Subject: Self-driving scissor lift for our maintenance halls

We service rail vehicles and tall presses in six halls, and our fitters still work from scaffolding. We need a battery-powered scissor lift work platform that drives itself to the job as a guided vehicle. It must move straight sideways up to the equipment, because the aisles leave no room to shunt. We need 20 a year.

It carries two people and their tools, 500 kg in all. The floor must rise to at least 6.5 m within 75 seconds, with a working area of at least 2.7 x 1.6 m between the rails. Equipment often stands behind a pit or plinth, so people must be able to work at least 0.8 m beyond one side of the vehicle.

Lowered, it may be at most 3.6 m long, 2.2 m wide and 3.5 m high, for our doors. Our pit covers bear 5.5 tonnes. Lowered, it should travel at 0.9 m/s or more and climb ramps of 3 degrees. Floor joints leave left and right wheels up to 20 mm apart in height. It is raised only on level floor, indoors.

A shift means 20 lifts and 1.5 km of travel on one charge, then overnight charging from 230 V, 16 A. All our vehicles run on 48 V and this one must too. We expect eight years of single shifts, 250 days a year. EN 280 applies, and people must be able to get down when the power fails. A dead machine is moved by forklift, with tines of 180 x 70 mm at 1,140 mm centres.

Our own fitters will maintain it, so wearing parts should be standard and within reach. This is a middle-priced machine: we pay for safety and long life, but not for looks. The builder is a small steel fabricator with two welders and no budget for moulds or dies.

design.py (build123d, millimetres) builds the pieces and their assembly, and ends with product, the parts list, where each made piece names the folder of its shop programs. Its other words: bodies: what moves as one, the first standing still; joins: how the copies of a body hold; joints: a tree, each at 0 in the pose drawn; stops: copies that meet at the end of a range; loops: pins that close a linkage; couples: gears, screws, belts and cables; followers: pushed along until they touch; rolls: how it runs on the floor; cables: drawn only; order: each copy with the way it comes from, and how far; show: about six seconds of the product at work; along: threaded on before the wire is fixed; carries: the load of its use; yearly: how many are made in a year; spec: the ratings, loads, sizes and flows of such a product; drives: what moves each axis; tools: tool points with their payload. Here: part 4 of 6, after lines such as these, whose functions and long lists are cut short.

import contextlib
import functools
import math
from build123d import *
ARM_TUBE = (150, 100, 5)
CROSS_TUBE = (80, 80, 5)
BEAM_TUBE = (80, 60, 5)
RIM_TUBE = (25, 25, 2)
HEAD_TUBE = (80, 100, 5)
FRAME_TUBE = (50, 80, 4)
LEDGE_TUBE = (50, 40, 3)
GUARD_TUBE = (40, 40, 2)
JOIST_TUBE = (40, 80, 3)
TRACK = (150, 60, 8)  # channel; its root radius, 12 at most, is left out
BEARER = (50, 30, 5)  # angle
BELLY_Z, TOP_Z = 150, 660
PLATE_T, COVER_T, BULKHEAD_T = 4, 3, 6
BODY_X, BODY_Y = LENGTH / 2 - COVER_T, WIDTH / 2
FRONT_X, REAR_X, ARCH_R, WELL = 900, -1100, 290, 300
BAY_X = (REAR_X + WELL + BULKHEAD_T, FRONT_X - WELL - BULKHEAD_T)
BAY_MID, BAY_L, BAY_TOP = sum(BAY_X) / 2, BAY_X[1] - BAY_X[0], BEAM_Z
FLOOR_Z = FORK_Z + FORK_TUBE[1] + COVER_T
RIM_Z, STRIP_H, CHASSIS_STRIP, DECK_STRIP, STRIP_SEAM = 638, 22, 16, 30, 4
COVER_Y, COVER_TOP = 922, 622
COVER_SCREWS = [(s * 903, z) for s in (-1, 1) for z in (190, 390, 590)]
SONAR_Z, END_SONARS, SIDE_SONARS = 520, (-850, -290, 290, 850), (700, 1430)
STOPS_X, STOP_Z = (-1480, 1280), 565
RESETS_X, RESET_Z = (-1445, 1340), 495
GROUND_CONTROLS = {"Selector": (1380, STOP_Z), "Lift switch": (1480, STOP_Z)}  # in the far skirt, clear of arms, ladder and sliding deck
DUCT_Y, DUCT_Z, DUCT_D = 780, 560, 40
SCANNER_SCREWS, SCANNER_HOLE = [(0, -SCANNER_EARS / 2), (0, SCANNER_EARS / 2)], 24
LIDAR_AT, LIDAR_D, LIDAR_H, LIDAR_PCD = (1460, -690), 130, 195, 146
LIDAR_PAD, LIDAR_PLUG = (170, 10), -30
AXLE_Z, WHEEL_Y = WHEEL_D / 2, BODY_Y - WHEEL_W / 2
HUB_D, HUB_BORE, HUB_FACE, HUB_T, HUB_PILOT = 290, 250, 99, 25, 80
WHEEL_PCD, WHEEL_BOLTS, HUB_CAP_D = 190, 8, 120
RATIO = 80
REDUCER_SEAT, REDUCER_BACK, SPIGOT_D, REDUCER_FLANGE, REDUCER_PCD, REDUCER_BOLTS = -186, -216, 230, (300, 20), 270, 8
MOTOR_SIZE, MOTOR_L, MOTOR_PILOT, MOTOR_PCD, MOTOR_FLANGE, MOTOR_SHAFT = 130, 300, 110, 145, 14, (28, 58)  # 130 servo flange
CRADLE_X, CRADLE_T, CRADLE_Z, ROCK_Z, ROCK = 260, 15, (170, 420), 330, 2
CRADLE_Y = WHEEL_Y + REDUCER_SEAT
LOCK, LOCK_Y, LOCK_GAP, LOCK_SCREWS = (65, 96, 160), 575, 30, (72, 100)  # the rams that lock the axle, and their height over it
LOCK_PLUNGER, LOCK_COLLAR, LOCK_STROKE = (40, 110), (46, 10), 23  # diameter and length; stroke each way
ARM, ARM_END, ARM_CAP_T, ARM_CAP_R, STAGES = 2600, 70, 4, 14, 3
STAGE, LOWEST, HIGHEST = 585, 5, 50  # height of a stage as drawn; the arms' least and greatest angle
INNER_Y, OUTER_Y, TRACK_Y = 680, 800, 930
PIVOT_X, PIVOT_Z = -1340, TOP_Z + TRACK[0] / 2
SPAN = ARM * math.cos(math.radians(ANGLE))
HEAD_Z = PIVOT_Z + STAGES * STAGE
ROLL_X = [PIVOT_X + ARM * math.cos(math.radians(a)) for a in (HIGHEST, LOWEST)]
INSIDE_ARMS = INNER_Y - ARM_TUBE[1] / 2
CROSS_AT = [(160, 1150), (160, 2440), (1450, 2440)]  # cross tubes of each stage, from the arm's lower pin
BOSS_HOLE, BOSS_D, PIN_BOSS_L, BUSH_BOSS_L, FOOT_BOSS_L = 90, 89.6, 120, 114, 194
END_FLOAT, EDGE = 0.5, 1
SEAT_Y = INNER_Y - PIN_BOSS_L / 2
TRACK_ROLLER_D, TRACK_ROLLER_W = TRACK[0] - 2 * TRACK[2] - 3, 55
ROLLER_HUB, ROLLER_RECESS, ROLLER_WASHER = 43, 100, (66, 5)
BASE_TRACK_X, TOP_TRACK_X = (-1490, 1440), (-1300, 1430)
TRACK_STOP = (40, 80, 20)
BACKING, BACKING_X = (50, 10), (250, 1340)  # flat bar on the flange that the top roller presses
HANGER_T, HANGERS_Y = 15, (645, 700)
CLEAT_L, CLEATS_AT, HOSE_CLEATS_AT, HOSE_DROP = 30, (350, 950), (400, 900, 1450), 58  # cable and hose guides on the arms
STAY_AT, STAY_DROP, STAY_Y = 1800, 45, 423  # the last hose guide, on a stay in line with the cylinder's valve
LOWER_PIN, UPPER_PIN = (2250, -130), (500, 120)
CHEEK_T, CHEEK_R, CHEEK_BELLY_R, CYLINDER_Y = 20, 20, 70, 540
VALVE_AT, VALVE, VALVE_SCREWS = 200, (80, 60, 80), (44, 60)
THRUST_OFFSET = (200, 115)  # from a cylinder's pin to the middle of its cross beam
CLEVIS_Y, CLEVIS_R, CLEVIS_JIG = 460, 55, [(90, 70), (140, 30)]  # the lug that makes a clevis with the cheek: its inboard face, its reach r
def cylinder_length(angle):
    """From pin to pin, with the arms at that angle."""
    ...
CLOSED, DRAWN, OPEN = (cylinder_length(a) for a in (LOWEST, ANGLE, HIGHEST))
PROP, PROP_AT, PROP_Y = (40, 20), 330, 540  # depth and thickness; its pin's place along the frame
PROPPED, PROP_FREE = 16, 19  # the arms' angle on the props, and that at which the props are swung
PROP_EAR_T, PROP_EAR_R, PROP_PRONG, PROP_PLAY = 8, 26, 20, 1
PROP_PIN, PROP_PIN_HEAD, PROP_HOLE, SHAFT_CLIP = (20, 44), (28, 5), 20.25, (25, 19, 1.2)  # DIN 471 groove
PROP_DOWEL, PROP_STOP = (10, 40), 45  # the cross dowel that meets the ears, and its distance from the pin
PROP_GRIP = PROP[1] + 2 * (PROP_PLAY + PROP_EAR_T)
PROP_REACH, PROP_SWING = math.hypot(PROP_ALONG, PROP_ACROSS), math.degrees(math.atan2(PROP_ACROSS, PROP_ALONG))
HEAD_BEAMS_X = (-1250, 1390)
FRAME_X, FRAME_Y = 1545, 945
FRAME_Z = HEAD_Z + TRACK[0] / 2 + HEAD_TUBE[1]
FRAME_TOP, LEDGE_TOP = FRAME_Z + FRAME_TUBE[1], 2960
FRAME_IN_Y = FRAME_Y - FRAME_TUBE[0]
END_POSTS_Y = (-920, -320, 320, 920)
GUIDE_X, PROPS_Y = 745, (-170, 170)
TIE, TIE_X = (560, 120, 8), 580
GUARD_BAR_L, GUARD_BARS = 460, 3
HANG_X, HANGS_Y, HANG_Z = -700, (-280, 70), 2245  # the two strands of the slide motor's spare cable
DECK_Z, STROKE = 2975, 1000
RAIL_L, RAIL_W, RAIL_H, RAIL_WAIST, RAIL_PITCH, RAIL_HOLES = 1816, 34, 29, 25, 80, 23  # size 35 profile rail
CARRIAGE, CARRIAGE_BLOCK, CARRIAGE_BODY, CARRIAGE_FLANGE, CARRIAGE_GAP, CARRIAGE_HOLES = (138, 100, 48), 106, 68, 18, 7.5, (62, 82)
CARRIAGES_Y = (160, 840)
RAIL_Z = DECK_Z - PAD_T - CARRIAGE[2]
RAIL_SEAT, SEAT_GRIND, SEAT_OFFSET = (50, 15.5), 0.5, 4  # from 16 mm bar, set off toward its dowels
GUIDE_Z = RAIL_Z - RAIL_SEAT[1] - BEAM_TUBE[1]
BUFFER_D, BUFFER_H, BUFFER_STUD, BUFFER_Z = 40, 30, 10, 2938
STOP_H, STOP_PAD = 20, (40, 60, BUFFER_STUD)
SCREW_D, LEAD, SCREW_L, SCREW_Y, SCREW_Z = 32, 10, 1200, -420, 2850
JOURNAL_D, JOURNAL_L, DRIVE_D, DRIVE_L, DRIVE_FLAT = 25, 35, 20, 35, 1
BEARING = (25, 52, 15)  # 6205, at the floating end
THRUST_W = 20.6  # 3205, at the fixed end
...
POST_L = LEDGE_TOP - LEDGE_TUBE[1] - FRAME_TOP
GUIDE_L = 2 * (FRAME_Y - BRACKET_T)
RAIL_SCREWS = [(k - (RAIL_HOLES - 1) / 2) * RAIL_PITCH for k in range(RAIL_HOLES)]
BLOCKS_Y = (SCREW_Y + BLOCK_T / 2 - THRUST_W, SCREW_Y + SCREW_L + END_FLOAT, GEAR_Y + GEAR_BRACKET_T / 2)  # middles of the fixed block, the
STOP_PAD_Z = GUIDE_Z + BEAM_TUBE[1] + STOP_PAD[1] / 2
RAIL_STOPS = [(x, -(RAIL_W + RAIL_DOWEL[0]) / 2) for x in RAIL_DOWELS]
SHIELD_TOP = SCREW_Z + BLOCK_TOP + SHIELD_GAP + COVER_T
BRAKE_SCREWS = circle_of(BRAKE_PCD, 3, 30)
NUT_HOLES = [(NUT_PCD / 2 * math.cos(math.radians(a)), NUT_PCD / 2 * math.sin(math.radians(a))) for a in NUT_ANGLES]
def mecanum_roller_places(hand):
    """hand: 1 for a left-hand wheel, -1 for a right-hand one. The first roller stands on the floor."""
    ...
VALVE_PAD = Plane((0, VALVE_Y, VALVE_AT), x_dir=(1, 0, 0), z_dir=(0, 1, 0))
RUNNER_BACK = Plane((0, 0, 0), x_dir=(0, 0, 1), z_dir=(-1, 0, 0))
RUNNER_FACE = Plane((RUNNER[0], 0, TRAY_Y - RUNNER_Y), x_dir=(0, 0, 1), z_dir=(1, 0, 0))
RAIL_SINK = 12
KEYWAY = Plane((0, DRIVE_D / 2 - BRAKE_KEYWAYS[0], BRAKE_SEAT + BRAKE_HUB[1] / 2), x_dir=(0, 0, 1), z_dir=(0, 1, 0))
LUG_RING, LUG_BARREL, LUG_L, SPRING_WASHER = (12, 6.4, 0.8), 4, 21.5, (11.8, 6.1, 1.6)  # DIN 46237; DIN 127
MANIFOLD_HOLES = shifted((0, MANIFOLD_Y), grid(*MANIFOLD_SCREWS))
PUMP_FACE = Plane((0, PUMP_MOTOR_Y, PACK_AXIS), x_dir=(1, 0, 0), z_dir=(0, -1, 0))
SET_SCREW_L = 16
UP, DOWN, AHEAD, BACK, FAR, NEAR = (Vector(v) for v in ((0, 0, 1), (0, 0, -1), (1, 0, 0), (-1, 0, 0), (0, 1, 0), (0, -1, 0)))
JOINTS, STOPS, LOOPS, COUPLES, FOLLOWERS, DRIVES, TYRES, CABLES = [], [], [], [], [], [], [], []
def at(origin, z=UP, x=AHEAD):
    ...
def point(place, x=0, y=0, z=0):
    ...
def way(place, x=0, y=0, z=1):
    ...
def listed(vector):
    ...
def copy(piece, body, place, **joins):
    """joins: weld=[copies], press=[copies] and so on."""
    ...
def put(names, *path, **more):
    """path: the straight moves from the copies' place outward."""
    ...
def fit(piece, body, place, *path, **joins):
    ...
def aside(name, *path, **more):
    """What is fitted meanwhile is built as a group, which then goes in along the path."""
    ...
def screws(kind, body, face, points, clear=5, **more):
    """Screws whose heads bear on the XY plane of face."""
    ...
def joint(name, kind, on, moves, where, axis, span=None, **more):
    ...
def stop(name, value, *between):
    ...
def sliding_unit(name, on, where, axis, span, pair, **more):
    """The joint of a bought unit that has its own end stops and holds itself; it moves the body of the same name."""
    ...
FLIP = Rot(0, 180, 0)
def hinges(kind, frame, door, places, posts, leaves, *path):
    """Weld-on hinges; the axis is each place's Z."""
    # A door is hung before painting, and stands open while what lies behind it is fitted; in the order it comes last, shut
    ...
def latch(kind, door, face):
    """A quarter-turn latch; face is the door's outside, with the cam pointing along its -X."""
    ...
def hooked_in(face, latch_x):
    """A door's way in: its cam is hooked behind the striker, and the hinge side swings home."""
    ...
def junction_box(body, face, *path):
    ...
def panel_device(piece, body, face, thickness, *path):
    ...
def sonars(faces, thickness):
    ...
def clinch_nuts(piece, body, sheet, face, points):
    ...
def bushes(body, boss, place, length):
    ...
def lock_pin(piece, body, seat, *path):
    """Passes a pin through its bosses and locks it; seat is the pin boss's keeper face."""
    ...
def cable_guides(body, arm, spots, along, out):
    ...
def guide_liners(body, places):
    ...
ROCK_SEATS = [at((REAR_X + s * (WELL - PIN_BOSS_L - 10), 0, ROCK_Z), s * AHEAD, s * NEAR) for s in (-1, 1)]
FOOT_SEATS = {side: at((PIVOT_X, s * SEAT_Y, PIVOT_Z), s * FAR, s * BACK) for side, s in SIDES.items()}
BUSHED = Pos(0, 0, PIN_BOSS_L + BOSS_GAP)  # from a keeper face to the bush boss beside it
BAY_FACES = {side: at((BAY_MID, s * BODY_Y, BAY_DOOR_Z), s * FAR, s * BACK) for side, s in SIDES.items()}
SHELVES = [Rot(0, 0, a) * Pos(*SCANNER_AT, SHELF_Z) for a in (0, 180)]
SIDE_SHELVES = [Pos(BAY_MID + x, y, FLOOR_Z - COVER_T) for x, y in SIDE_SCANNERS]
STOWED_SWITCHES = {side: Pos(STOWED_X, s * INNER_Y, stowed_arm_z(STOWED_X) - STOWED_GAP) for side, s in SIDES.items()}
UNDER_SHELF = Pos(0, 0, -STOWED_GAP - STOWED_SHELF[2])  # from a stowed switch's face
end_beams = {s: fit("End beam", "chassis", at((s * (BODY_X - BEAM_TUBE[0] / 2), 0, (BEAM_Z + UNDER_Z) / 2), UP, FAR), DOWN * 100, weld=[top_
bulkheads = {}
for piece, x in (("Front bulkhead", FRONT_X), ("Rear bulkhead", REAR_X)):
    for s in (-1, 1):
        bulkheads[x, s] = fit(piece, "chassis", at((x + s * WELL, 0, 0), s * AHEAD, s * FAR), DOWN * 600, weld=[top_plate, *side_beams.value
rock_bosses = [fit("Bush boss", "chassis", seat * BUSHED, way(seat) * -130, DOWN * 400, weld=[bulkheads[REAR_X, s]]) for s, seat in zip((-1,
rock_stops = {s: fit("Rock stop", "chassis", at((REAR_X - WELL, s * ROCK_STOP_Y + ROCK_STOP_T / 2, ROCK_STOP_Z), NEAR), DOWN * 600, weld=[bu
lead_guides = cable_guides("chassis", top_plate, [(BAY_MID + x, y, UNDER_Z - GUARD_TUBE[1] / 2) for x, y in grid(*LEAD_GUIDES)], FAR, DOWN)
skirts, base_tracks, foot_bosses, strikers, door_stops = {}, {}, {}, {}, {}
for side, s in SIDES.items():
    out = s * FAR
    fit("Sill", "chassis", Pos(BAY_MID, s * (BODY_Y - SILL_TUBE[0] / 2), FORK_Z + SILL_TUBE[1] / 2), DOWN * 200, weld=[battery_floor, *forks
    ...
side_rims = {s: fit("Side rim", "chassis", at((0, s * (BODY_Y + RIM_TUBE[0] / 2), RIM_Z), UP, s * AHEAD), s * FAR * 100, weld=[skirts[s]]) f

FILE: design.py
end_rims = {s: fit("End rim", "chassis", at((s * (BODY_X + RIM_TUBE[0] / 2), 0, RIM_Z), UP, s * NEAR), s * AHEAD * 100, weld=[end_beams[s], *side_rims.values()]) for s in (-1, 1)}
for boss, seat in zip(rock_bosses, ROCK_SEATS):
    bushes("chassis", boss, seat * BUSHED, BUSH_BOSS_L)
for side, boss in foot_bosses.items():
    bushes("chassis", boss, FOOT_SEATS[side] * BUSHED, FOOT_BOSS_L)
guide_liners("chassis", lead_guides)

# ---- Rocking axle: two rams bear on it and trade oil as it rocks; off the stowed height their valves are shut, and it is rigid

LOCKS = {side: Pos(REAR_X + WELL - LOCK[0] / 2, s * LOCK_Y, CRADLE_Z[1]) for side, s in SIDES.items()}
rams = {side: put([copy("Lock ram", "chassis", place), copy("Lock plunger", f"{side} axle lock", place)], DOWN * 600) for side, place in LOCKS.items()}
for s in (-1, 1):
    put([copy("Screw M10x20", "chassis", at((BAY_X[0], y, z), AHEAD, FAR)) for y, z in LOCK_HOLES if y * s > 0], AHEAD * 100, s * FAR * 600)
with aside("cradle", DOWN * 600):
    cradle_plates = [fit("Cradle plate", "cradle", at((REAR_X - CRADLE_X, 0, 0), BACK, NEAR))]
    rear_carriers = [fit("Rear carrier", "cradle", at((REAR_X, s * CRADLE_Y, AXLE_Z), -s * FAR, s * AHEAD), AHEAD * 100, weld=cradle_plates) for s in (-1, 1)]
    cradle_plates.append(fit("Cradle plate", "cradle", at((REAR_X + CRADLE_X, 0, 0), AHEAD, FAR), AHEAD * 100, weld=rear_carriers))
    for seat, cheek_plate in zip(ROCK_SEATS, cradle_plates):
        fit("Pin boss", "cradle", seat, way(seat) * 200, weld=[cheek_plate])
for seat in ROCK_SEATS:
    lock_pin("Pivot pin", "cradle", seat, way(seat) * 300)
joint("rock", "hinge", "chassis", "cradle", (REAR_X, 0, ROCK_Z), AHEAD, (-ROCK, ROCK), holds_by="load")  # only an uneven floor moves it, and only while the lift is stowed
for side, s in SIDES.items():
    stop("rock", s * ROCK, cradle_plates[0], rock_stops[s])
    sliding_unit(f"{side} axle lock", "chassis", LOCKS[side].position, UP, (-LOCK_STROKE, LOCK_STROKE), rams[side])
    FOLLOWERS.append({"joint": f"{side} axle lock", "between": [rams[side][1], cradle_plates[1]], "toward": -1})

# ---- Wheel drives: 3 kW at 3000 rpm is 9.55 N m; through 80:1 at 80% it gives 610 N m, and three times that for a moment

HUBS = {}
for end, x, carrier in (("front", FRONT_X, "chassis"), ("rear", REAR_X, "cradle")):
    for side, s in SIDES.items():
        wheel, rotor, out = f"{end} {side} wheel", f"{end} {side} rotor", s * FAR
        hub = HUBS[end, side] = at((x, s * WHEEL_Y, AXLE_Z), out, s * BACK)
        hand = -s if end == "front" else s
        with aside(f"{end} {side} drive", out * 900):
            _, output, pinion = put([copy("Reducer case", carrier, hub), copy("Reducer output", wheel, hub), copy("Reducer input", rotor, hub)])
            motor = put([copy("Wheel motor case", carrier, hub), copy("Wheel motor rotor", rotor, hub)], -out * 100)
            screws("Screw M8x30", carrier, hub * Pos(0, 0, REDUCER_BACK - MOTOR_FLANGE) * FLIP, circle_of(MOTOR_PCD, 4, 45))
        screws("Screw M12x40", carrier, hub * Pos(0, 0, REDUCER_SEAT + REDUCER_FLANGE[1]), circle_of(REDUCER_PCD, REDUCER_BOLTS, 22.5))
        barrels = {f"{end} {side} roller {k}": hub * place for k, place in enumerate(mecanum_roller_places(hand), 1)}
        rollers = [copy("Wheel roller", name, place) for name, place in barrels.items()]
        put([copy("Left hand wheel" if hand > 0 else "Right hand wheel", wheel, hub), *rollers, copy("Hub cap", wheel, hub)], out * 400)
        screws("Screw M16x50", wheel, hub * Pos(0, 0, HUB_FACE + HUB_T), circle_of(WHEEL_PCD, WHEEL_BOLTS))
        joint(wheel, "hinge", carrier, wheel, hub.position, FAR)
        joint(rotor, "hinge", carrier, rotor, hub.position, FAR)
        for name, place in barrels.items():
            joint(name, "hinge", wheel, name, place.position, way(place))
        COUPLES.append({"follows": rotor, "drive": wheel, "ratio": -RATIO, "between": [pinion, output], "unit": True})
        DRIVES.append({"joint": wheel, "by": motor, "rated": 610, "peak": 1800, "speed": 225, "brake": True})
        TYRES.append([wheel, *rollers])

# ---- Sensors, covers and bumpers of the chassis

STOP_FACES = {(x, s): at((x, s * BODY_Y, STOP_Z), s * FAR, UP) for x in STOPS_X for s in (-1, 1)}
RESET_FACES = {(x, s): at((x, s * BODY_Y, RESET_Z), s * FAR, UP) for x in RESETS_X for s in (-1, 1)}
for piece, faces in (("Stop button", STOP_FACES), ("Reset button", RESET_FACES)):
    for face in faces.values():
        panel_device(piece, "chassis", face, PLATE_T, way(face) * -200, DOWN * 600)
CONTROL_FACES = {piece: at((x, BODY_Y, z), FAR, UP) for piece, (x, z) in GROUND_CONTROLS.items()}
for piece, face in CONTROL_FACES.items():
    panel_device(piece, "chassis", face, PLATE_T, NEAR * 200, DOWN * 600)
JUNCTIONS = {}  # each one's trunk gland points inboard
for end, x, e in (("front", FRONT_X, 1), ("rear", REAR_X, -1)):
    for side, s in SIDES.items():
        JUNCTIONS[end, side] = junction_box("chassis", at((x + e * (WELL + BULKHEAD_T), s * JUNCTION_Y, JUNCTION_Z), e * AHEAD, s * FAR), e * AHEAD * 400)
put([copy("Plate grommet", "chassis", Pos(*hole, TOP_Z)) for hole in CABLE_HOLES.values()], UP * 30)
for x, e in bulkheads:
    put([copy("Bulkhead grommet", "chassis", at((x + e * (WELL + BULKHEAD_T), s * DUCT_Y, DUCT_Z), e * AHEAD, FAR)) for s in (-1, 1)], e * AHEAD * 30)
for s in (-1, 1):
    sonars([at((x, s * BODY_Y, SONAR_Z), s * FAR) for x in SIDE_SONARS], PLATE_T)
for shelf in SHELVES + SIDE_SHELVES:
    fit("Safety scanner", "chassis", shelf * FLIP, DOWN * 200)
    screws("Screw M6x16", "chassis", shelf * FLIP * Pos(0, 0, 6), SCANNER_SCREWS)
for s in (-1, 1):
    cover = at((s * BODY_X, 0, 0), s * AHEAD, s * FAR)
    with aside(f"end cover {1 + (s > 0)}", s * AHEAD * 100):
        fit("End cover", "chassis", cover * Pos(0, (BELLY_Z + COVER_TOP) / 2))
        sonars([cover * Pos(y, SONAR_Z, COVER_T) for y in END_SONARS], COVER_T)
    screws("Cover screw M6x12", "chassis", cover * Pos(0, 0, COVER_T), COVER_SCREWS)
    fit("Chassis side strip", "chassis", at((0, s * (BODY_Y + RIM_TUBE[0]), RIM_Z), UP, s * AHEAD), s * FAR * 100, glue=[side_rims[s]])
    fit("Chassis end strip", "chassis", at((s * (BODY_X + RIM_TUBE[0]), 0, RIM_Z), UP, s * NEAR), s * AHEAD * 100, glue=[end_rims[s]])
LIMIT_SWITCH = Pos(ROLL_X[0], SWITCH_IN - TRACK_Y, PIVOT_Z + TRACK[0] / 2 - TRACK[2] + 1) * FLIP
fit("Proximity switch", "chassis", LIMIT_SWITCH, UP * 60)
fit("Sensor nut", "chassis", LIMIT_SWITCH * FLIP * Pos(0, 0, TRACK[2] - 1), UP * 100)
for place in STOWED_SWITCHES.values():
    fit("Stowed switch", "chassis", place, UP * 100)
    fit("Sensor nut", "chassis", place * UNDER_SHELF * FLIP, DOWN * 90, BACK * 100)
LIDAR = Pos(*LIDAR_AT, TOP_Z + LIDAR_PAD[1])
fit("Lidar", "chassis", LIDAR, UP * 100)
screws("Screw M6x12", "chassis", LIDAR * Pos(0, 0, 6), circle_of(LIDAR_PCD, 3, 90))

# ---- Batteries and their doors. Tray, runners and bearers are screwed together on the bench, so that the tray sets the bearers' spacing;
# they slide in on the bearers' feet, and are bolted from below through the floor's slots

BATTERIES, FUSE_PLACE = [], at((BAY_X[1], JUNCTION_Y, JUNCTION_Z), BACK, NEAR)
fit("Main fuse", "chassis", FUSE_PLACE, FAR * 500)
screws("Screw M5x10", "chassis", FUSE_PLACE * Pos(0, 0, 3), [(0, y) for y in JUNCTION_SCREWS])
for side, s in SIDES.items():
    out, door, face = s * FAR, f"{side} door", BAY_FACES[side]
    drawer, tray = f"{side} tray", at((BAY_MID, s * TRAY_Y, FLOOR_Z + TRAY_LIFT), UP, s * AHEAD)
    runners = [at((BAY_MID + e * BEARER_X, s * RUNNER_Y, FLOOR_Z + RUNNER_Z), out, -e * AHEAD) for e in (-1, 1)]
    with aside(f"{side} batteries", out * 1000):
        pan = fit("Battery tray", drawer, tray)
        for place in (Rot(0, 0, 90), *(Pos(0, y * (BATTERY[1] / 2 + BATTERY_PLAY + BATTERY_STOP[1] / 2)) for y in (-1, 1))):
            fit("Battery stop", drawer, tray * place * Pos(0, 0, COVER_T + BATTERY_STOP[2] / 2), UP * 150, weld=[pan])
        fit("Tray handle", drawer, tray * at((0, TRAY_HANDLE_Y, COVER_T), NEAR), UP * 150, weld=[pan])
        pads = [tray * at((x * TRAY[0] / 2, 0, STRAP_SCREW_Z), x * AHEAD, FAR) for x in (-1, 1)]
        for pad in pads:
            fit("Screw pad", drawer, pad, way(pad) * 50, weld=[pan])
        for place, e in zip(runners, (-1, 1)):
            runner = put([copy("Runner rail", "chassis", place), copy("Runner slider", drawer, place)], way(place, -50, 0, 0))
            screws("Screw M6x12", drawer, place * RUNNER_FACE.offset(COVER_T).location, [(y, 0) for y in TRAY_SCREWS])
            fit("Runner bearer", "chassis", at(place.position + DOWN * RUNNER_Z, e * AHEAD, e * FAR), e * AHEAD * 50)
            screws("Screw M6x10", "chassis", place * RUNNER_BACK.offset(BEARER[2]).location, [(y, 0) for y in RUNNER_SCREWS])
        for x in (-1, 1):
            BATTERIES.append(tray * Pos(x * BATTERY_X, 0, COVER_T))
            fit("Battery", drawer, BATTERIES[-1], UP * 150, rests=[pan])
        with aside(f"{side} battery strap", UP * 250):
            strap = fit("Battery strap", drawer, tray * Pos(0, 0, STRAP_TOP) * FLIP)
            fit("Strap pad", drawer, tray * Pos(0, 0, STRAP_TOP - COVER_T - STRAP_PAD[2] / 2), DOWN * 200, glue=[strap])
        for pad in pads:
            screws("Cover screw M6x10", drawer, pad * Pos(0, 0, SCREW_PAD[2] + COVER_T), [(0, 0)])
    put([copy("Flange bolt", "chassis", Pos(BAY_MID + x, y, FLOOR_Z - COVER_T) * FLIP) for x, y in BEARER_SLOTS if y * s > 0], DOWN * 30)
    path, turn = hooked_in(face, BAY_LATCH[0] - BAY_MID)
    with aside(door, *path, turn=turn):
        leaf = fit("Battery door", door, face * Pos(0, 0, -COVER_T))
        stile = fit("Door stile", door, face * at((DOOR_RIB[1] + DOOR_STILE[1] / 2, 0, -COVER_T - DOOR_STILE[2] / 2), UP, FAR), out * -50, weld=[leaf])
        for z in BAY_HINGES:
            fit("Door rib", door, face * Pos(sum(DOOR_RIB) / 2, z, -COVER_T - RIM_TUBE[1] / 2), out * -50, weld=[leaf, stile])
        latch("Bay", door, face * Pos(BAY_LATCH[0] - BAY_MID, BAY_LATCH[1] - BAY_DOOR_Z))
    knuckles = [face * at((BAY_L / 2 - DOOR_GAP / 2, z, HINGE_OFF), NEAR, BACK) for z in BAY_HINGES]
    hinges("Door", "chassis", door, knuckles, [skirts[s]] * 2, [leaf] * 2, out * 60)
    joint(door, "hinge", "chassis", door, knuckles[0].position, -way(knuckles[0]), (0, DOOR_SWING), after={f"{door} latch": 90})
    stop(door, 0, leaf, strikers[side])
    stop(door, DOOR_SWING, leaf, door_stops[side])
    sliding_unit(drawer, "chassis", runners[-1].position, out, (0, TRAY_TRAVEL), runner, after={f"{door} latch": 90, door: DOOR_SWING})

# ---- Power unit and charger, each under its hood

PACK = Pos(*PACK_AT, TOP_Z + BUFFER_H)
put([copy("Rubber mount", "chassis", Pos(*p, TOP_Z)) for p in shifted(PACK_AT, grid(*PACK_MOUNTS))], UP * 50)
with aside("power unit", UP * 200):
    fit("Oil tank", "chassis", PACK)
    fit("Valve manifold", "chassis", PACK, UP * 400)
    screws("Screw M8x16", "chassis", PACK * Pos(0, 0, PACK_BASE[2] + MANIFOLD_FOOT[1]), MANIFOLD_HOLES)
    fit("Pump motor", "chassis", PACK, NEAR * 100)
    screws("Screw M8x25", "chassis", PACK * PUMP_FACE.offset(PUMP_FLANGE).location, grid(*PUMP_SCREWS))
screws("Screw M8x16", "chassis", PACK * Pos(0, 0, PACK_BASE[2]), grid(*PACK_MOUNTS))
HOOD_PADS = [at((HOOD_PAD_X, s * (HOOD_W / 2 - COVER_T - SCREW_PAD[2]), HOOD_PAD_Z), s * FAR, UP) for s in (-1, 1)]
with aside("hood's fixed end", UP * 600):  # the hoses pass it, and the hood lifts off without them
    wall = fit("Hood end", "chassis", at((HOOD_X[0] + COVER_T, 0, TOP_Z), BACK, UP))
    for pad in HOOD_PADS:  # tacked on while they are screwed into the shell, so that it sets their spacing
        fit("Screw pad", "chassis", pad, AHEAD * 50, weld=[wall])
    put([copy("Sheet grommet", "chassis", at((HOOD_X[0], y, TOP_Z + z), BACK, UP)) for y, z in HOSE_HOLES], BACK * 30)
LID = Pos(*PACK_AT, HOOD_TOP)
with aside("pump hood", UP * 600):
    shell = fit("Hood shell", "chassis", at((sum(HOOD_X) / 2, 0, HOOD_TOP), DOWN, FAR))
    clinch_nuts("Small clinch nut", "chassis", shell, LID * Pos(0, 0, -COVER_T) * FLIP, HATCH_SCREWS)
    fit("Hood end", "chassis", at((HOOD_X[1] - COVER_T, 0, TOP_Z), AHEAD, UP), AHEAD * 100, weld=[shell])
screws("Screw M8x16", "chassis", Pos(0, 0, TOP_Z + COVER_T), HOOD_SCREWS)
for pad in HOOD_PADS:
    screws("Cover screw M6x10", "chassis", pad * Pos(0, 0, SCREW_PAD[2] + COVER_T), [(0, 0)])
fit("Hood lid", "chassis", LID, UP * 50)
screws("Cover screw M6x12", "chassis", LID * Pos(0, 0, COVER_T), HATCH_SCREWS)
fit("Charger", "chassis", Pos(*CHARGER_AT, TOP_Z), UP * 100)
screws("Screw M8x16", "chassis", Pos(*CHARGER_AT, TOP_Z + 5), grid(*CHARGER_FEET))
INLET, EARTH = at((BOX_X[0], 0, INLET_Z), BACK, NEAR), at((BOX_X[0] + COVER_T, EARTH_Y, INLET_Z), AHEAD, NEAR)
with aside("charger box", UP * 700):
    shell = fit("Charger shell", "chassis", at((sum(BOX_X) / 2, 0, BOX_TOP), DOWN, BACK))
    clinch_nuts("Inlet clinch nut", "chassis", shell, INLET * Pos(0, 0, -COVER_T) * FLIP, [(-INLET_SCREWS / 2, 0), (INLET_SCREWS / 2, 0)])
    ends = [fit("Charger end", "chassis", at((sum(BOX_X) / 2, s * (BOX_W / 2 - COVER_T), TOP_Z), s * FAR, UP), s * FAR * 100, weld=[shell]) for s in (-1, 1)]
    fit("Charger front", "chassis", at((BOX_X[1] - COVER_T, 0, (TOP_Z + BOX_TOP - COVER_T) / 2), AHEAD, FAR), AHEAD * 100, weld=[shell, *ends])
    fit("Earth stud", "chassis", EARTH * Pos(0, 0, -COVER_T), BACK * 30, press=[shell])
    for piece, z in (("Earth lug", 0), ("Spring washer", LUG_RING[2]), ("Earth nut", LUG_RING[2] + SPRING_WASHER[2])):
        fit(piece, "chassis", EARTH * Pos(0, 0, z), AHEAD * 30)
    fit("Mains inlet", "chassis", INLET, BACK * 60)
    screws("Screw M5x10", "chassis", INLET * Pos(0, 0, 4), [(-INLET_SCREWS / 2, 0), (INLET_SCREWS / 2, 0)])
screws("Screw M8x16", "chassis", Pos(0, 0, TOP_Z + COVER_T), BOX_SCREWS)
fit("Lowering handle", "chassis", Pos(*PULL_AT, TOP_Z), UP * 100)
screws("Screw M8x16", "chassis", Pos(*PULL_AT, TOP_Z + 3), PULL_SCREWS)

# ---- Scissor stack: inner arms rise toward +X and are welded into frames; outer arms fall toward +X

RISING, FALLING = Vector(SPAN, 0, STAGE) / ARM, Vector(SPAN, 0, -STAGE) / ARM


def inner(stage, along, across=0, y=0):
    """A point of a stage's inner frame, measured from its pin at the -X end."""
    return Vector(PIVOT_X, y, PIVOT_Z + stage * STAGE) + RISING * along + RISING.cross(FAR) * across


def outer(stage, along, across=0, y=0):
    return Vector(PIVOT_X, y, PIVOT_Z + (stage + 1) * STAGE) + FALLING * along + FALLING.cross(FAR) * across


def seat_on(spot, along, s):
    """A keeper face: its Z points outward, and the keeper lies on the arm's upper side."""
    return at(spot, s * FAR, -s * along)


def arm_with_caps(piece, body, middle, along, *path, **joins):
    arm = fit(piece, body, at(middle, NEAR, along), *path, **joins)
    for e in (-1, 1):
        fit("Arm cap", body, at(middle + along * e * (ARM / 2 + ARM_END), -e * along, along.cross(FAR)), along * e * 50, weld=[arm])
    return arm


PINS = (0, ARM / 2, ARM)
OVER_ARM, BESIDE_ARM = (ARM_TUBE[0] + GUARD_TUBE[0]) / 2, INSIDE_ARMS - GUARD_TUBE[0] / 2  # middles of the guides
ARM_TILT = at(inner(0, CROSS_AT[0][0], CROSS_TUBE[1] / 2 + TILT_PAD[2], 420), RISING.cross(FAR), FAR)
CHEEKS = {0: ("Lower cheek", LOWER_PIN, 1), STAGES - 1: ("Upper cheek", UPPER_PIN, -1)}  # with its pin, and the way from there to the cylinder beam
CLEVISES = {(stage, s): seat_on(inner(stage, *eye, s * CLEVIS_Y), e * RISING, s) for stage, (_, eye, e) in CHEEKS.items() for s in (-1, 1)}
INNER_ARMS, inner_arms = ("Base arm", "Arm", "Top arm"), {}
OUTER_ARMS = ("Arm", "Top arm", "Arm")  # the middle pair ties the cylinders' two frames together, and has the top arms' wall


def service_prop(side, s, body, cross_tube):
    """Raised, it leans 3.5 degrees past upright onto its dowel. The unladen platform then puts 25.5 kN on it, with the floor at 3.45 m and the rails at 4.6 m."""
    name, place, out, normal = f"{side} service prop", at(inner(1, PROP_AT, 0, s * PROP_Y), NEAR, RISING), s * FAR, RISING.cross(FAR)
    ears = [fit("Prop ear", body, place * Pos(0, 0, z), RISING * 100, weld=[cross_tube]) for z in (-PROP_GRIP / 2, PROP_GRIP / 2 - PROP_EAR_T)]
    with aside(name, normal * -150):
        prop = fit("Service prop", name, place * Pos(0, 0, -PROP[1] / 2))
        cross_pin = fit("Prop dowel", name, place * Pos(PROP_STOP, 0, -PROP_DOWEL[1] / 2), out * 60, press=[prop])
    head = at(place.position - out * PROP_GRIP / 2, -out)
    axle = fit("Prop pin", body, head, out * -100)
    fit("Shaft circlip", body, head * Pos(0, 0, -PROP_GRIP - END_FLOAT - SHAFT_CLIP[2]), out * 30, normal * 150, snap=[axle])
    joint(name, "hinge", body, name, place.position, NEAR, (0, PROP_SWING), holds_by="hand", after={"lift": round(cylinder_length(PROP_FREE) - DRAWN)})
    stop(name, 0, prop, cross_tube)
    stop(name, PROP_SWING, cross_pin, ears[0])


def inner_frame(stage):
    body = f"inner {stage + 1}"
    with aside(body, UP * 1000):
        tubes = []
        for side, s in SIDES.items():
            arm = inner_arms[stage, side] = arm_with_caps(INNER_ARMS[stage], body, inner(stage, ARM / 2, 0, s * INNER_Y), RISING, *([FAR * 200] if tubes else []), weld=tubes)
            for along in PINS:
                fit("Pin boss", body, seat_on(inner(stage, along, 0, s * SEAT_Y), RISING, s), s * FAR * 200, weld=[arm])
            if not tubes:
                tubes = [fit("Cross tube", body, at(inner(stage, along), RISING, FAR), FAR * 200, weld=[arm]) for along in CROSS_AT[stage]]
            if stage in CHEEKS:
                piece, eye, e = CHEEKS[stage]
                if side == "near":
                    tubes.append(fit("Cylinder beam", body, at(inner(stage, eye[0] + e * THRUST_OFFSET[0], eye[1] + e * THRUST_OFFSET[1]), RISING, FAR), FAR * 200, weld=[arm]))
                fit(piece, body, at(inner(stage, *eye, s * (INSIDE_ARMS - CHEEK_T / 2) + CHEEK_T / 2), NEAR, RISING), -s * FAR * 100, weld=[arm])
                fit("Cylinder lug", body, at(inner(stage, *eye, s * (CLEVIS_Y + CHEEK_T / 2) + CHEEK_T / 2), NEAR, e * RISING), -e * RISING * 100, weld=tubes[-1:])
        guides = cable_guides(body, arm, [inner(stage, along, OVER_ARM, INNER_Y) for along in CLEATS_AT], RISING, UP)
        if stage == 0:
            for side, s in SIDES.items():
                guides += cable_guides(body, inner_arms[0, side], [inner(0, along, -HOSE_DROP, s * BESIDE_ARM) for along in HOSE_CLEATS_AT], RISING, -s * FAR)
                stay = fit("Hose stay", body, at(inner(0, STAY_AT, -STAY_DROP, s * (INSIDE_ARMS - STAY_L / 2)), RISING, FAR), -s * FAR * 50, weld=[inner_arms[0, side]])
                guides += cable_guides(body, stay, [inner(0, STAY_AT, -HOSE_DROP, s * STAY_Y)], RISING, -s * FAR)
            fit("Sensor pad", body, ARM_TILT * Pos(0, 0, -TILT_PAD[2]), UP * 100, weld=[tubes[0]])
            fit("Tilt sensor", body, ARM_TILT, UP * 100)
            screws("Screw M5x12", body, ARM_TILT * Pos(0, 0, 6), [(x, 0) for x in TILT_SCREWS])
        if stage == 1:
            for side, s in SIDES.items():
                service_prop(side, s, body, tubes[0])
        guide_liners(body, guides)


def outer_arm(stage, side, s):
    body, bosses = f"outer {stage + 1} {side}", []
    with aside(body, UP * 1000):
        arm = arm_with_caps(OUTER_ARMS[stage], body, outer(stage, ARM / 2, 0, s * OUTER_Y), FALLING)
        for along in PINS:
            seat = seat_on(outer(stage, along, 0, s * SEAT_Y), FALLING, s)
            if stage == 0 and along == ARM:
                fit("Pin boss", body, seat * Pos(0, 0, PIN_BOSS_L), s * FAR * 200, weld=[arm])
            else:
                bosses.append((fit("Bush boss", body, seat * BUSHED, s * FAR * 200, weld=[arm]), seat * BUSHED))
        if side == "far":
            guide_liners(body, cable_guides(body, arm, [outer(stage, along, OVER_ARM, OUTER_Y) for along in CLEATS_AT], FALLING, UP))
        for boss, place in bosses:
            bushes(body, boss, place, BUSH_BOSS_L)
    return body


def track_roller(name, body, seat, grip, pin_piece):
    """The roller runs in from the track's open end, and its pin follows from the inside."""
    place, end = seat * Pos(0, 0, grip - END_FLOAT - ROLLER_HUB), seat * Pos(0, 0, grip)
    with aside(name, AHEAD * 600):
        roller = fit("Track roller", name, place)
        fit("Pivot bush", name, place * FLIP, way(seat) * -60, press=[roller])
        fit("Wear ring", name, place * Pos(0, 0, ROLLER_HUB), way(seat) * 60, press=[roller])
        fit("Roller washer", body, end, way(seat) * 60)
    if grip > ROLLER_GRIP:
        fit("Roller spacer", body, seat * Pos(0, 0, PIN_BOSS_L), DOWN * 150)
    lock_pin(pin_piece, body, seat, way(seat) * -(grip + 150))
    screws("Button screw M8x20", body, end * Pos(0, 0, ROLLER_WASHER[1]), [(0, 0)])  # its head lies 2 under the roller's face
    joint(name, "hinge", body, name, place.position, FAR)


def cylinder_pins(stage, body):
    """Each eye has a short pin of its own, in double shear between lug and cheek."""
    for s in (-1, 1):
        seat = CLEVISES[stage, s]
        put([copy("Short spacer", body, seat * Pos(0, 0, CHEEK_T)), copy("Long spacer", body, seat * Pos(0, 0, INSIDE_ARMS - CLEVIS_Y - CHEEK_T - LONG_SPACER_L))], UP * 150 if stage else DOWN * 150)
        lock_pin("Cylinder pin", body, seat, way(seat) * -(CLEVIS_GRIP + 50))


FOOT_EYE, HEAD_EYE = inner(0, *LOWER_PIN), inner(STAGES - 1, *UPPER_PIN)
THRUST = (HEAD_EYE - FOOT_EYE).normalized()
BARRELS = {side: at(FOOT_EYE + FAR * s * CYLINDER_Y, THRUST, s * THRUST.cross(FAR)) for side, s in SIDES.items()}  # the valve lies inboard
for stage in range(STAGES):
    frame = f"inner {stage + 1}"
    if stage == STAGES - 1:
        for side, barrel in BARRELS.items():
            lift, base = "lift" if side == "near" else "far lift", f"{side} barrel"
            with aside(f"{side} cylinder", THRUST * 2500):
                cylinder = put([copy("Cylinder barrel", base, barrel), copy("Cylinder rod", f"{side} rod", barrel * Pos(0, 0, DRAWN - CLOSED))])
                fit("Holding valve", base, barrel, way(barrel, 0, 1, 0) * 50)
                screws("Screw M6x90", base, barrel * VALVE_PAD.offset(VALVE[2]).location, grid(*VALVE_SCREWS))
            joint(base, "hinge", "inner 1", base, barrel.position, FAR)
            joint(lift, "slide", base, f"{side} rod", barrel.position, THRUST, (CLOSED - DRAWN, OPEN - DRAWN))
            stop(lift, CLOSED - DRAWN, *cylinder)
            stop(lift, OPEN - DRAWN, *cylinder)
            LOOPS.append({"between": [f"{side} rod", frame], "at": listed(point(barrel, z=DRAWN)), "axis": listed(FAR)})
            # 90 bore at 14 MPa, and at a peak of 16. One pump feeds both cylinders, and their brake is the holding valve
            DRIVES.append({"joint": lift, "by": cylinder, "rated": 89000, "peak": 101000, "speed": 19.6, "brake": True})
        cylinder_pins(0, "inner 1")
    inner_frame(stage)
    for side, s in SIDES.items():
        lower_seat = seat_on(inner(stage, 0, 0, s * SEAT_Y), RISING, s)
        lock_pin("Pivot pin" if stage else "Foot pin", frame, lower_seat, s * FAR * 400)
        below = f"outer {stage} {side}" if stage else "chassis"
        if side == "near":
            joint(frame, "hinge", below, frame, lower_seat.position, NEAR)
        elif stage:
            LOOPS.append({"between": [below, frame], "at": listed(lower_seat.position), "axis": listed(FAR)})
    if stage == STAGES - 1:
        cylinder_pins(stage, frame)
    for side, s in SIDES.items():
        arm = outer_arm(stage, side, s)
        middle_seat = seat_on(inner(stage, ARM / 2, 0, s * SEAT_Y), RISING, s)
        lock_pin("Pivot pin", frame, middle_seat, s * FAR * 400)
        joint(arm, "hinge", frame, arm, point(middle_seat, z=PIN_BOSS_L), FAR)
        if stage:
            end_seat = seat_on(inner(stage - 1, ARM, 0, s * SEAT_Y), RISING, s)
            lock_pin("Pivot pin", f"inner {stage}", end_seat, s * FAR * 400)
            LOOPS.append({"between": [arm, f"inner {stage}"], "at": listed(point(end_seat, z=PIN_BOSS_L)), "axis": listed(FAR)})
        else:
            track_roller(f"{side} base roller", arm, seat_on(outer(0, ARM, 0, s * (SEAT_Y + PIN_BOSS_L)), FALLING, s), ROLLER_GRIP, "Roller pin")
            LOOPS.append({"between": ["chassis", f"{side} base roller"], "type": "slot", "at": listed(outer(0, ARM, 0, s * (TRACK_Y - TRACK[1] / 2))), "axis": listed(FAR), "along": listed(AHEAD)})

# ---- Control cabinet

MOUNT = at((PANEL_X + PANEL_T, 0, CABINET_MID[2]), AHEAD, FAR)
CABINET_FACE = at((CABINET_X[1], 0, CABINET_MID[2]), AHEAD, FAR)
CABINET_TILT = Pos(*TILT_AT, TOP_Z + COVER_T + TILT_PAD[2]) * Rot(0, 0, 90)
ALARM = at((ALARM_AT[0], CABINET_W / 2, ALARM_AT[1]), FAR, UP)
with aside("cabinet", UP * 800):
    base = fit("Cabinet base", "chassis", Pos(CABINET_MID[0], 0, TOP_Z))
    wall = fit("Cabinet wall", "chassis", at((CABINET_X[0], 0, CABINET_MID[2]), AHEAD, FAR), UP * 100, weld=[base])
    fit("Sensor pad", "chassis", CABINET_TILT * Pos(0, 0, -TILT_PAD[2]), UP * 700, weld=[base])
    for s in (-1, 1):
        fit("Panel bar", "chassis", at((PANEL_X - PANEL_BAR[1], s * PANEL_SCREWS[0] / 2, CABINET_MID[2]), AHEAD, FAR), UP * 700, weld=[wall])
    striker = fit("Striker", "chassis", at((CABINET_X[1] - COVER_T - STRIKER[2] / 2, CABINET_LATCH[0] - STRIKER_OFF, CABINET_LATCH[1]), AHEAD, UP), UP * 700, weld=[wall])
    fit("Cabinet roof", "chassis", Pos(CABINET_MID[0], 0, CABINET_TOP - COVER_T), UP * 100, weld=[wall])
    fit("Duct trim", "chassis", Pos(CABINET_DUCT_X, 0, TOP_Z + COVER_T), UP * 30, AHEAD * 400)
    with aside("mounting plate", AHEAD * 100, FAR * 12, AHEAD * 400):
        fit("Mounting plate", "chassis", MOUNT * Pos(0, 0, -PANEL_T))
        for piece, (_, spots) in MODULES.items():
            put([copy(piece, "chassis", MOUNT * Pos(*spot)) for spot in spots], AHEAD * 150)
            screws("Screw M5x10", "chassis", MOUNT * Pos(0, 0, 3), [p for spot in spots for p in shifted(spot, module_screws(piece))])
        din_rail = fit("DIN rail", "chassis", MOUNT * Pos(*DIN_AT), AHEAD * 150)
        screws("Screw M5x8", "chassis", MOUNT * Pos(*DIN_AT, 1), [(x, 0) for x in DIN_SCREWS])
        for piece, (_, x) in DIN_UNITS.items():
            fit(piece, "chassis", MOUNT * Pos(DIN_AT[0] + x, DIN_AT[1]), AHEAD * 150, snap=[din_rail])
        put([copy("Standoff", "chassis", MOUNT * Pos(*p)) for p in shifted(BOARD_AT, BOARD_HOLES)], AHEAD * 150)
        fit("Controller board", "chassis", MOUNT * Pos(*BOARD_AT, STANDOFF), AHEAD * 150)
        screws("Board screw M3x6", "chassis", MOUNT * Pos(*BOARD_AT, STANDOFF + BOARD[2]), BOARD_HOLES)
    screws("Screw M6x16", "chassis", MOUNT, grid(*PANEL_SCREWS))
    fit("Tilt sensor", "chassis", CABINET_TILT, UP * 30, AHEAD * 200)
    screws("Screw M5x12", "chassis", CABINET_TILT * Pos(0, 0, 6), [(x, 0) for x in TILT_SCREWS])
    fit("Alarm", "chassis", ALARM, FAR * 60)
    fit("Alarm nut", "chassis", ALARM * Pos(0, 0, -COVER_T), NEAR * 60)
screws("Screw M8x16", "chassis", Pos(0, 0, TOP_Z + COVER_T), CABINET_SCREWS)
path, turn = hooked_in(CABINET_FACE, CABINET_LATCH[0])
with aside("cabinet door", *path, turn=turn):
    leaf = fit("Cabinet door", "cabinet door", CABINET_FACE * Pos(0, 0, -COVER_T))
    latch("Cabinet", "cabinet door", CABINET_FACE * Pos(CABINET_LATCH[0], CABINET_LATCH[1] - CABINET_MID[2]))
knuckles = [CABINET_FACE * at((CABINET_DOOR_W / 2 + DOOR_GAP / 2, z, HINGE_OFF), NEAR, BACK) for z in (-220, 220)]
hinges("Door", "chassis", "cabinet door", knuckles, [wall] * 2, [leaf] * 2, AHEAD * 60)
behind, beside = knuckles[0].position.X - BASE_TRACK_X[1], TRACK_Y - knuckles[0].position.Y
CABINET_SWING = 180 + math.degrees(math.atan2(behind, beside) + math.asin(HINGE_OFF / math.hypot(behind, beside)))  # folded back to the track's end
joint("cabinet door", "hinge", "chassis", "cabinet door", knuckles[0].position, -way(knuckles[0]), (0, CABINET_SWING), after={"cabinet door latch": 90})
stop("cabinet door", 0, leaf, striker)
stop("cabinet door", CABINET_SWING, leaf, base_tracks["far"])

# ---- Lower deck frame and slide: 60 W at 3000 rpm through 10:1 turns the 10 mm lead at 50 mm/s and pushes 970 N; the laden deck needs 680 N up a slope of 3 degrees

HEAD_SEATS = {side: at((PIVOT_X, s * SEAT_Y, HEAD_Z), s * FAR, s * BACK) for side, s in SIDES.items()}
FRAME_MID = FRAME_Z + FRAME_TUBE[1] / 2
carriages, rubber_stops, rail_seats = {}, {}, {}
GUIDES = {e: at((e * GUIDE_X, 0, RAIL_Z), UP, FAR) for e in (-1, 1)}
SCREW = at((0, SCREW_Y, SCREW_Z), FAR, BACK)
GEAR = at((0, GEAR_Y, SCREW_Z), FAR, BACK)
NUT_PLACE = at((0, NUT_Y, SCREW_Z), NEAR)
BRAKE = SCREW * Pos(0, 0, BRAKE_SEAT - BRAKE_FLANGE)
COUPLING_Y = SCREW_Y - JOURNAL_L - DRIVE_L - 1
SLIDE_SWITCHES = [Pos(PROXIMITY_X, y, SCREW_Z - NUT_BLOCK_DROP - 3) for y in (NUT_Y, NUT_Y - STROKE)]
CHAIN_ENDS = {"carrier": Pos(JOISTS_X[0], CHAIN_ENDS_Y[0], FRAME_TOP - TROUGH[1] + TROUGH[2] + TILT_PAD[2]), "deck": Pos(JOISTS_X[0], CHAIN_ENDS_Y[1], DECK_Z - TILT_PAD[2]) * FLIP}
LADDER_HINGE, LADDER_LUG_Y = Vector(LADDER_HINGE_X, sum(LADDER_Y) / 2, LADDER_HINGE_Z), STEP_L / 2 + LADDER_T + LADDER_FLOAT  # its middle, and from there to a lug
LADDER_LOCK = at((LADDER_HINGE_X, LADDER_HINGE.Y - STEP_L / 2 - BOLT_TIP, LADDER_LATCH_Z), AHEAD, FAR)


def ladder_plate(y):
    """The place of a lug or side whose middle lies so far along the ladder's hinge."""
    return at(LADDER_HINGE + FAR * (y + LADDER_T / 2), NEAR)


def chain_bracket(body):
    fit("Chain bracket", body, CHAIN_ENDS[body], way(CHAIN_ENDS[body]) * 50)
    screws("Screw M5x12", body, CHAIN_ENDS[body] * Pos(0, 0, 6), [(x, 0) for x in TILT_SCREWS])

with aside("lower deck frame", UP * 600):
    frame_sides = {-1: fit("Frame side", "carrier", Pos(0, FRAME_TUBE[0] / 2 - FRAME_Y, FRAME_MID))}
    end_x = FRAME_X - FRAME_TUBE[0] / 2
    crosses = {x: fit("Frame cross", "carrier", at((x, 0, FRAME_MID), UP, FAR), UP * 200, weld=[frame_sides[-1]]) for x in (-end_x, -GUIDE_X, 0, GUIDE_X, end_x)}
    frame_sides[1] = fit("Frame side", "carrier", Pos(0, FRAME_Y - FRAME_TUBE[0] / 2, FRAME_MID), UP * 200, weld=crosses.values())
    head_beams = [fit("Head beam", "carrier", at((x, 0, FRAME_Z - HEAD_TUBE[1] / 2), UP, FAR), DOWN * 200, weld=frame_sides.values()) for x in HEAD_BEAMS_X]
    for side, s in SIDES.items():
        out = s * FAR
        for e, x, beam in zip((-1, 1), HEAD_BEAMS_X, head_beams):
            fit("Head beam cap", "carrier", at((x, s * TRACK_Y, FRAME_Z - HEAD_TUBE[1] / 2), out), out * 50, weld=[beam])
            fit("Frame cap", "carrier", at((e * FRAME_X, s * (FRAME_Y - FRAME_TUBE[0] / 2), FRAME_MID), e * AHEAD, FAR), e * AHEAD * 50, weld=[frame_sides[s]])
        hangers = [fit("Hanger", "carrier", at((PIVOT_X, s * (y + HANGER_T / 2) + HANGER_T / 2, HEAD_Z), NEAR), DOWN * 200, weld=head_beams[:1]) for y in HANGERS_Y]
        fit("Pin boss", "carrier", HEAD_SEATS[side], -out * 200, weld=hangers)
        track = fit("Top track", "carrier", at((0, s * TRACK_Y, HEAD_Z), -out), DOWN * 200, weld=head_beams)
        fit("Track backing", "carrier", Pos(sum(BACKING_X) / 2, s * (TRACK_Y - TRACK[1] / 2), HEAD_Z + (TRACK[0] + BACKING[1]) / 2), out * 200, weld=[track])
        fit("Pivot ear", "carrier", at((PIVOT_X, s * TRACK_Y, HEAD_Z), out), out * 100, weld=[track])
        fit("Track stop", "carrier", at((ROLL_X[0] - TRACK_ROLLER_D / 2 - 10, s * (TRACK_Y - TRACK[2] - TRACK_STOP[0] / 2), HEAD_Z), BACK, FAR), -out * 100, DOWN * 200, weld=[track])
        for e in (-1, 1):
            fit("Tie plate", "carrier", at((e * TIE_X, s * TRACK_Y, FRAME_Z), out, s * BACK), out * 100, weld=[track, frame_sides[s]])
    for e in (-1, 1):
        posts = [fit("Frame post", "carrier", at((e * end_x, y, FRAME_TOP + POST_L / 2), AHEAD, UP), UP * 100, weld=[frame_sides[y // abs(y)] if abs(y) > FRAME_IN_Y else crosses[e * end_x]]) for y in END_POSTS_Y]
        fit("Frame ledge", "carrier", at((e * end_x, 0, LEDGE_TOP - LEDGE_TUBE[1] / 2), UP, FAR), UP * 100, weld=posts)
        props = [fit("Guide prop", "carrier", at((e * GUIDE_X, y, (FRAME_TOP + GUIDE_Z) / 2), AHEAD, UP), UP * 100, weld=[crosses[e * GUIDE_X]]) for y in PROPS_Y]
        ends = [fit(piece, "carrier", at((e * GUIDE_X, s * FRAME_Y, 0), -s * FAR, s * AHEAD), UP * 300, weld=[frame_sides[s]]) for piece, s in (("Left bracket" if e < 0 else "Right bracket", -1), ("Far bracket", 1))]
        beam = fit("Guide beam", "carrier", at((e * GUIDE_X, 0, GUIDE_Z + BEAM_TUBE[1] / 2), UP, FAR), UP * 300, weld=props + ends)
        for end, s in zip(ends, (-1, 1)):
            fit("Stop pad", "carrier", at((e * GUIDE_X, s * GUIDE_L / 2, STOP_PAD_Z), -s * FAR, s * AHEAD), UP * 100, weld=[end, beam])
        rail_seats[e] = fit("Rail seat", "carrier", GUIDES[e] * Pos(0, 0, -RAIL_SEAT[1]), UP * 200, weld=[beam])
    screw_bed = fit("Screw bed", "carrier", Pos(0, sum(BED_Y) / 2, FRAME_TOP), UP * 300, weld=[crosses[0]])
    fit("Junction plate", "carrier", Pos(DECK_JUNCTION[0] + JUNCTION_PLATE[0] / 2 - JUNCTION[0] / 2 - 10, DECK_JUNCTION[1], FRAME_TOP), BACK * 300, weld=[crosses[-GUIDE_X]])
    chain_trough = fit("Chain trough", "carrier", at((JOISTS_X[0], 0, FRAME_TOP - TROUGH[1]), UP, FAR), UP * 300, weld=frame_sides.values())
    fit("Sensor pad", "carrier", CHAIN_ENDS["carrier"] * Pos(0, 0, -TILT_PAD[2]), UP * 100, weld=[chain_trough])
    hang_guides = cable_guides("carrier", crosses[-GUIDE_X], [(HANG_X, y, FRAME_MID) for y in HANGS_Y], UP, AHEAD)
    below = frame_sides[-1]
    for k in range(GUARD_BARS):
        below = fit("Guard bar", "carrier", Pos(0, GUARD_TUBE[0] / 2 - FRAME_Y, FRAME_TOP + (k + 0.5) * GUARD_TUBE[1]), UP * 300, weld=[below])
    stringers = [fit("Ladder rail", "carrier", at((LADDER_X, y, (LADDER_FOOT + LADDER_TOP) / 2), AHEAD, UP), AHEAD * 100, weld=[crosses[end_x]]) for y in LADDER_Y]
    for z in RUNGS_Z:
        fit("Ladder rung", "carrier", at((LADDER_X, LADDER_HINGE.Y, z), AHEAD, FAR), AHEAD * 100, weld=stringers)
    ladder_stops = [fit("Ladder stop", "carrier", at((LADDER_X, y, LADDER_FOOT), DOWN, FAR), DOWN * 50, weld=[stringer]) for y, stringer in zip(LADDER_Y, stringers)]
    for s, stringer in zip((-1, 1), stringers):  # tacked on with the lower flight pinned between them
        fit("Ladder lug", "carrier", ladder_plate(s * (LADDER_LUG_Y + LADDER_T / 2)), s * FAR * 50, weld=[stringer])
    latch_plate = fit("Ladder latch plate", "carrier", LADDER_LOCK * Pos(-LADDER_LATCH_AT[0], 0, -LADDER_LATCH_PLATE[2]), AHEAD * 50, weld=stringers[:1])
    put([copy("Ladder plug", "carrier", at((LADDER_X, y, LADDER_TOP), UP, FAR), press=[stringer]) for y, stringer in zip(LADDER_Y, stringers)], UP * 50)
    put([copy("Block dowel", "carrier", Pos(x, y, FRAME_TOP), press=[screw_bed]) for x in BLOCK_DOWELS for y in BLOCKS_Y], UP * 50)
    guide_liners("carrier", hang_guides)
    chain_bracket("carrier")
    for e in (-1, 1):
        for s in (-1, 1):
            rubber_stops[e, s] = fit("Rubber stop", "carrier", at((e * GUIDE_X, s * (GUIDE_L / 2 - STOP_PAD[2]), BUFFER_Z), -s * FAR), -s * FAR * 30)
        guide = GUIDES[e]
        put([copy("Rail dowel", "carrier", guide * Pos(x, y, -RAIL_SEAT[1]), press=[rail_seats[e]]) for x, y in RAIL_STOPS], UP * 50)
        carriages[e] = [copy("Carriage", "deck", guide * Pos(y, 0)) for y in CARRIAGES_Y]
        put([copy("Profile rail", "carrier", guide), *carriages[e]], UP * 200)
        face, covered = guide * Pos(0, 0, RAIL_H - RAIL_SINK), [y for y in RAIL_SCREWS if any(abs(y - c) < CARRIAGE[0] / 2 + 10 for c in CARRIAGES_Y)]
        screws("Screw M8x30", "carrier", face, [(y, 0) for y in RAIL_SCREWS if y not in covered])
        screws("Screw M8x30", "carrier", face, [(y, 0) for y in covered], aside={name: listed(NEAR * 2 * RAIL_PITCH * 1.5) for name in carriages[e]})
    with aside("slide drive", UP * 300):
        ball_screw, ball_nut = put([copy("Ball screw", "screw", SCREW), copy("Ball nut", "deck", NUT_PLACE * Pos(0, 0, NUT_BLOCK[1] / 2))])
        fit("Nut block", "deck", NUT_PLACE, FAR * 250)
        screws("Screw M8x25", "deck", NUT_PLACE * Pos(0, 0, NUT_BLOCK[1] / 2 + NUT_FLANGE[1]), NUT_HOLES)
        for piece, kind, y, out, z in (("Fixed block", "Thrust", BLOCKS_Y[0], NEAR, -THRUST_W), ("Floating block", "Bearing", BLOCKS_Y[1], FAR, SCREW_L)):
            fit(piece, "carrier", at((0, y, SCREW_Z), out, UP.cross(out)), out * 150)
            put([copy(f"{kind} inner ring", "screw", SCREW * Pos(0, 0, z), press=[ball_screw]), copy(f"{kind} outer ring", "carrier", SCREW * Pos(0, 0, z))], out * 150)
        fit("Circlip", "screw", SCREW * Pos(0, 0, SCREW_L + BEARING[2] + 0.05), FAR * 60, snap=[ball_screw])
        fit("Brake key", "screw", SCREW * KEYWAY.location, UP * 30)
        put([copy("Slide brake case", "carrier", BRAKE), copy("Slide brake rotor", "screw", BRAKE)], FAR * 100)
        screws("Screw M6x70", "carrier", BRAKE * Pos(0, 0, BRAKE_L), BRAKE_SCREWS)
        fit("Shaft circlip", "screw", SCREW * Pos(0, 0, BRAKE_SEAT + BRAKE_HUB[1] + 0.05), FAR * 60, snap=[ball_screw])
        face = at((0, BLOCKS_Y[0] - BLOCK_T / 2, SCREW_Z), NEAR)
        fit("Lock nut", "screw", face, NEAR * 100)
        fit("Bearing ring", "carrier", face, NEAR * 100)
        screws("Screw M5x16", "carrier", face * Pos(0, 0, RING[1]), circle_of(RING_PCD, 4, 45))
        fit("Coupling", "screw", at((0, COUPLING_Y, SCREW_Z), FAR, BACK), NEAR * 100)
        with aside("slide motor", NEAR * 100):
            fit("Motor bracket", "carrier", at((0, BLOCKS_Y[2], SCREW_Z), NEAR))
            slide_motor = put([copy("Slide motor case", "carrier", GEAR), copy("Slide motor shaft", "screw", GEAR)], NEAR * 100)
            screws("Screw M5x30", "carrier", GEAR * Pos(0, 0, GEAR_BRACKET_T), circle_of(GEAR_PCD, 4, 45))
        put([copy("Set screw", "screw", Pos(0, COUPLING_Y + y, SCREW_Z + shaft / 2 - DRIVE_FLAT + SET_SCREW_L)) for y, shaft in SET_SCREWS.items()], UP * 30)
    screws("Screw M10x30", "carrier", Pos(0, 0, FRAME_TOP) * FLIP, [(x, y) for x in BLOCK_SCREWS for y in BLOCKS_Y])
    fit("Coupling guard", "carrier", Pos(0, 0, SHIELD_TOP) * FLIP, UP * 200)
    for e in (-1, 1):
        screws("Screw M5x12", "carrier", at((e * (BED[0] / 2 + COVER_T), 0, FRAME_TOP + BED[1] / 2), e * AHEAD, FAR), [(y, 0) for y in SHIELD_SCREWS])
    put([copy("Proximity switch", "carrier", place) for place in SLIDE_SWITCHES], DOWN * 100)
    put([copy("Sensor nut", "carrier", Pos(place.position.X, place.position.Y, FRAME_TOP) * FLIP) for place in SLIDE_SWITCHES], DOWN * 50)
    JUNCTIONS["deck"] = junction_box("carrier", Pos(*DECK_JUNCTION, FRAME_TOP + JUNCTION_PLATE[2]), UP * 100)
for side, s in SIDES.items():
    lock_pin("Foot pin", "carrier", HEAD_SEATS[side], s * FAR * 400)
    where, last = point(HEAD_SEATS[side], z=PIN_BOSS_L), STAGES - 1
    if side == "near":
        joint("head", "hinge", f"outer {STAGES} near", "carrier", where, NEAR)
    else:
        LOOPS.append({"between": [f"outer {STAGES} far", "carrier"], "at": listed(where), "axis": listed(FAR)})
    track_roller(f"{side} top roller", f"inner {STAGES}", seat_on(inner(last, ARM, 0, s * SEAT_Y), RISING, s), TOP_ROLLER_GRIP, "Top roller pin")
    LOOPS.append({"between": ["carrier", f"{side} top roller"], "type": "slot", "at": listed(inner(last, ARM, 0, s * (TRACK_Y - TRACK[1] / 2))), "axis": listed(FAR), "along": listed(AHEAD)})
joint("reach", "slide", "carrier", "deck", NUT_PLACE.position, NEAR, (0, STROKE))
joint("screw", "hinge", "carrier", "screw", SCREW.position, FAR)
stop("reach", 0, carriages[1][1], rubber_stops[1, 1])
stop("reach", STROKE, carriages[1][0], rubber_stops[1, -1])
COUPLES.append({"follows": "screw", "drive": "reach", "ratio": 360 / LEAD, "between": [ball_screw, ball_nut], "unit": True})
DRIVES.append({"joint": "reach", "by": slide_motor, "rated": 970, "peak": 1130, "speed": 50, "brake": True})

# ---- Deck; each rail panel's X runs along it and its Y points inward

PANEL_PLACES = [("Side", at((x, -RAIL_Y, 0))) for x in NEAR_PANELS_X]
PANEL_PLACES += [(kind, at((x, RAIL_Y, 0), UP, BACK)) for kind, x in zip(("Short", "Long"), FAR_PANELS_X)]
PANEL_PLACES += [(kind, at((-RAIL_X, y, 0), UP, NEAR)) for kind, y in zip(("Long", "Short"), END_PANELS_Y)]
HINGE_PANEL, LATCH_PANEL, GATE = at((FAR_PANELS_X[2], RAIL_Y, 0), UP, BACK), at((RAIL_X, END_PANELS_Y[0], 0), UP, FAR), at((RAIL_X, END_PANELS_Y[1], 0), UP, FAR)
FEET = [(place, u) for kind, place in PANEL_PLACES + [("Long", HINGE_PANEL), ("Long", LATCH_PANEL)] for u in PANELS[kind][2]]
JOIST_Z = DECK_Z + JOIST_TUBE[1] / 2


def upright(place, u, low, high):
    return place * at((u, 0, (low + high) / 2), FAR, UP)
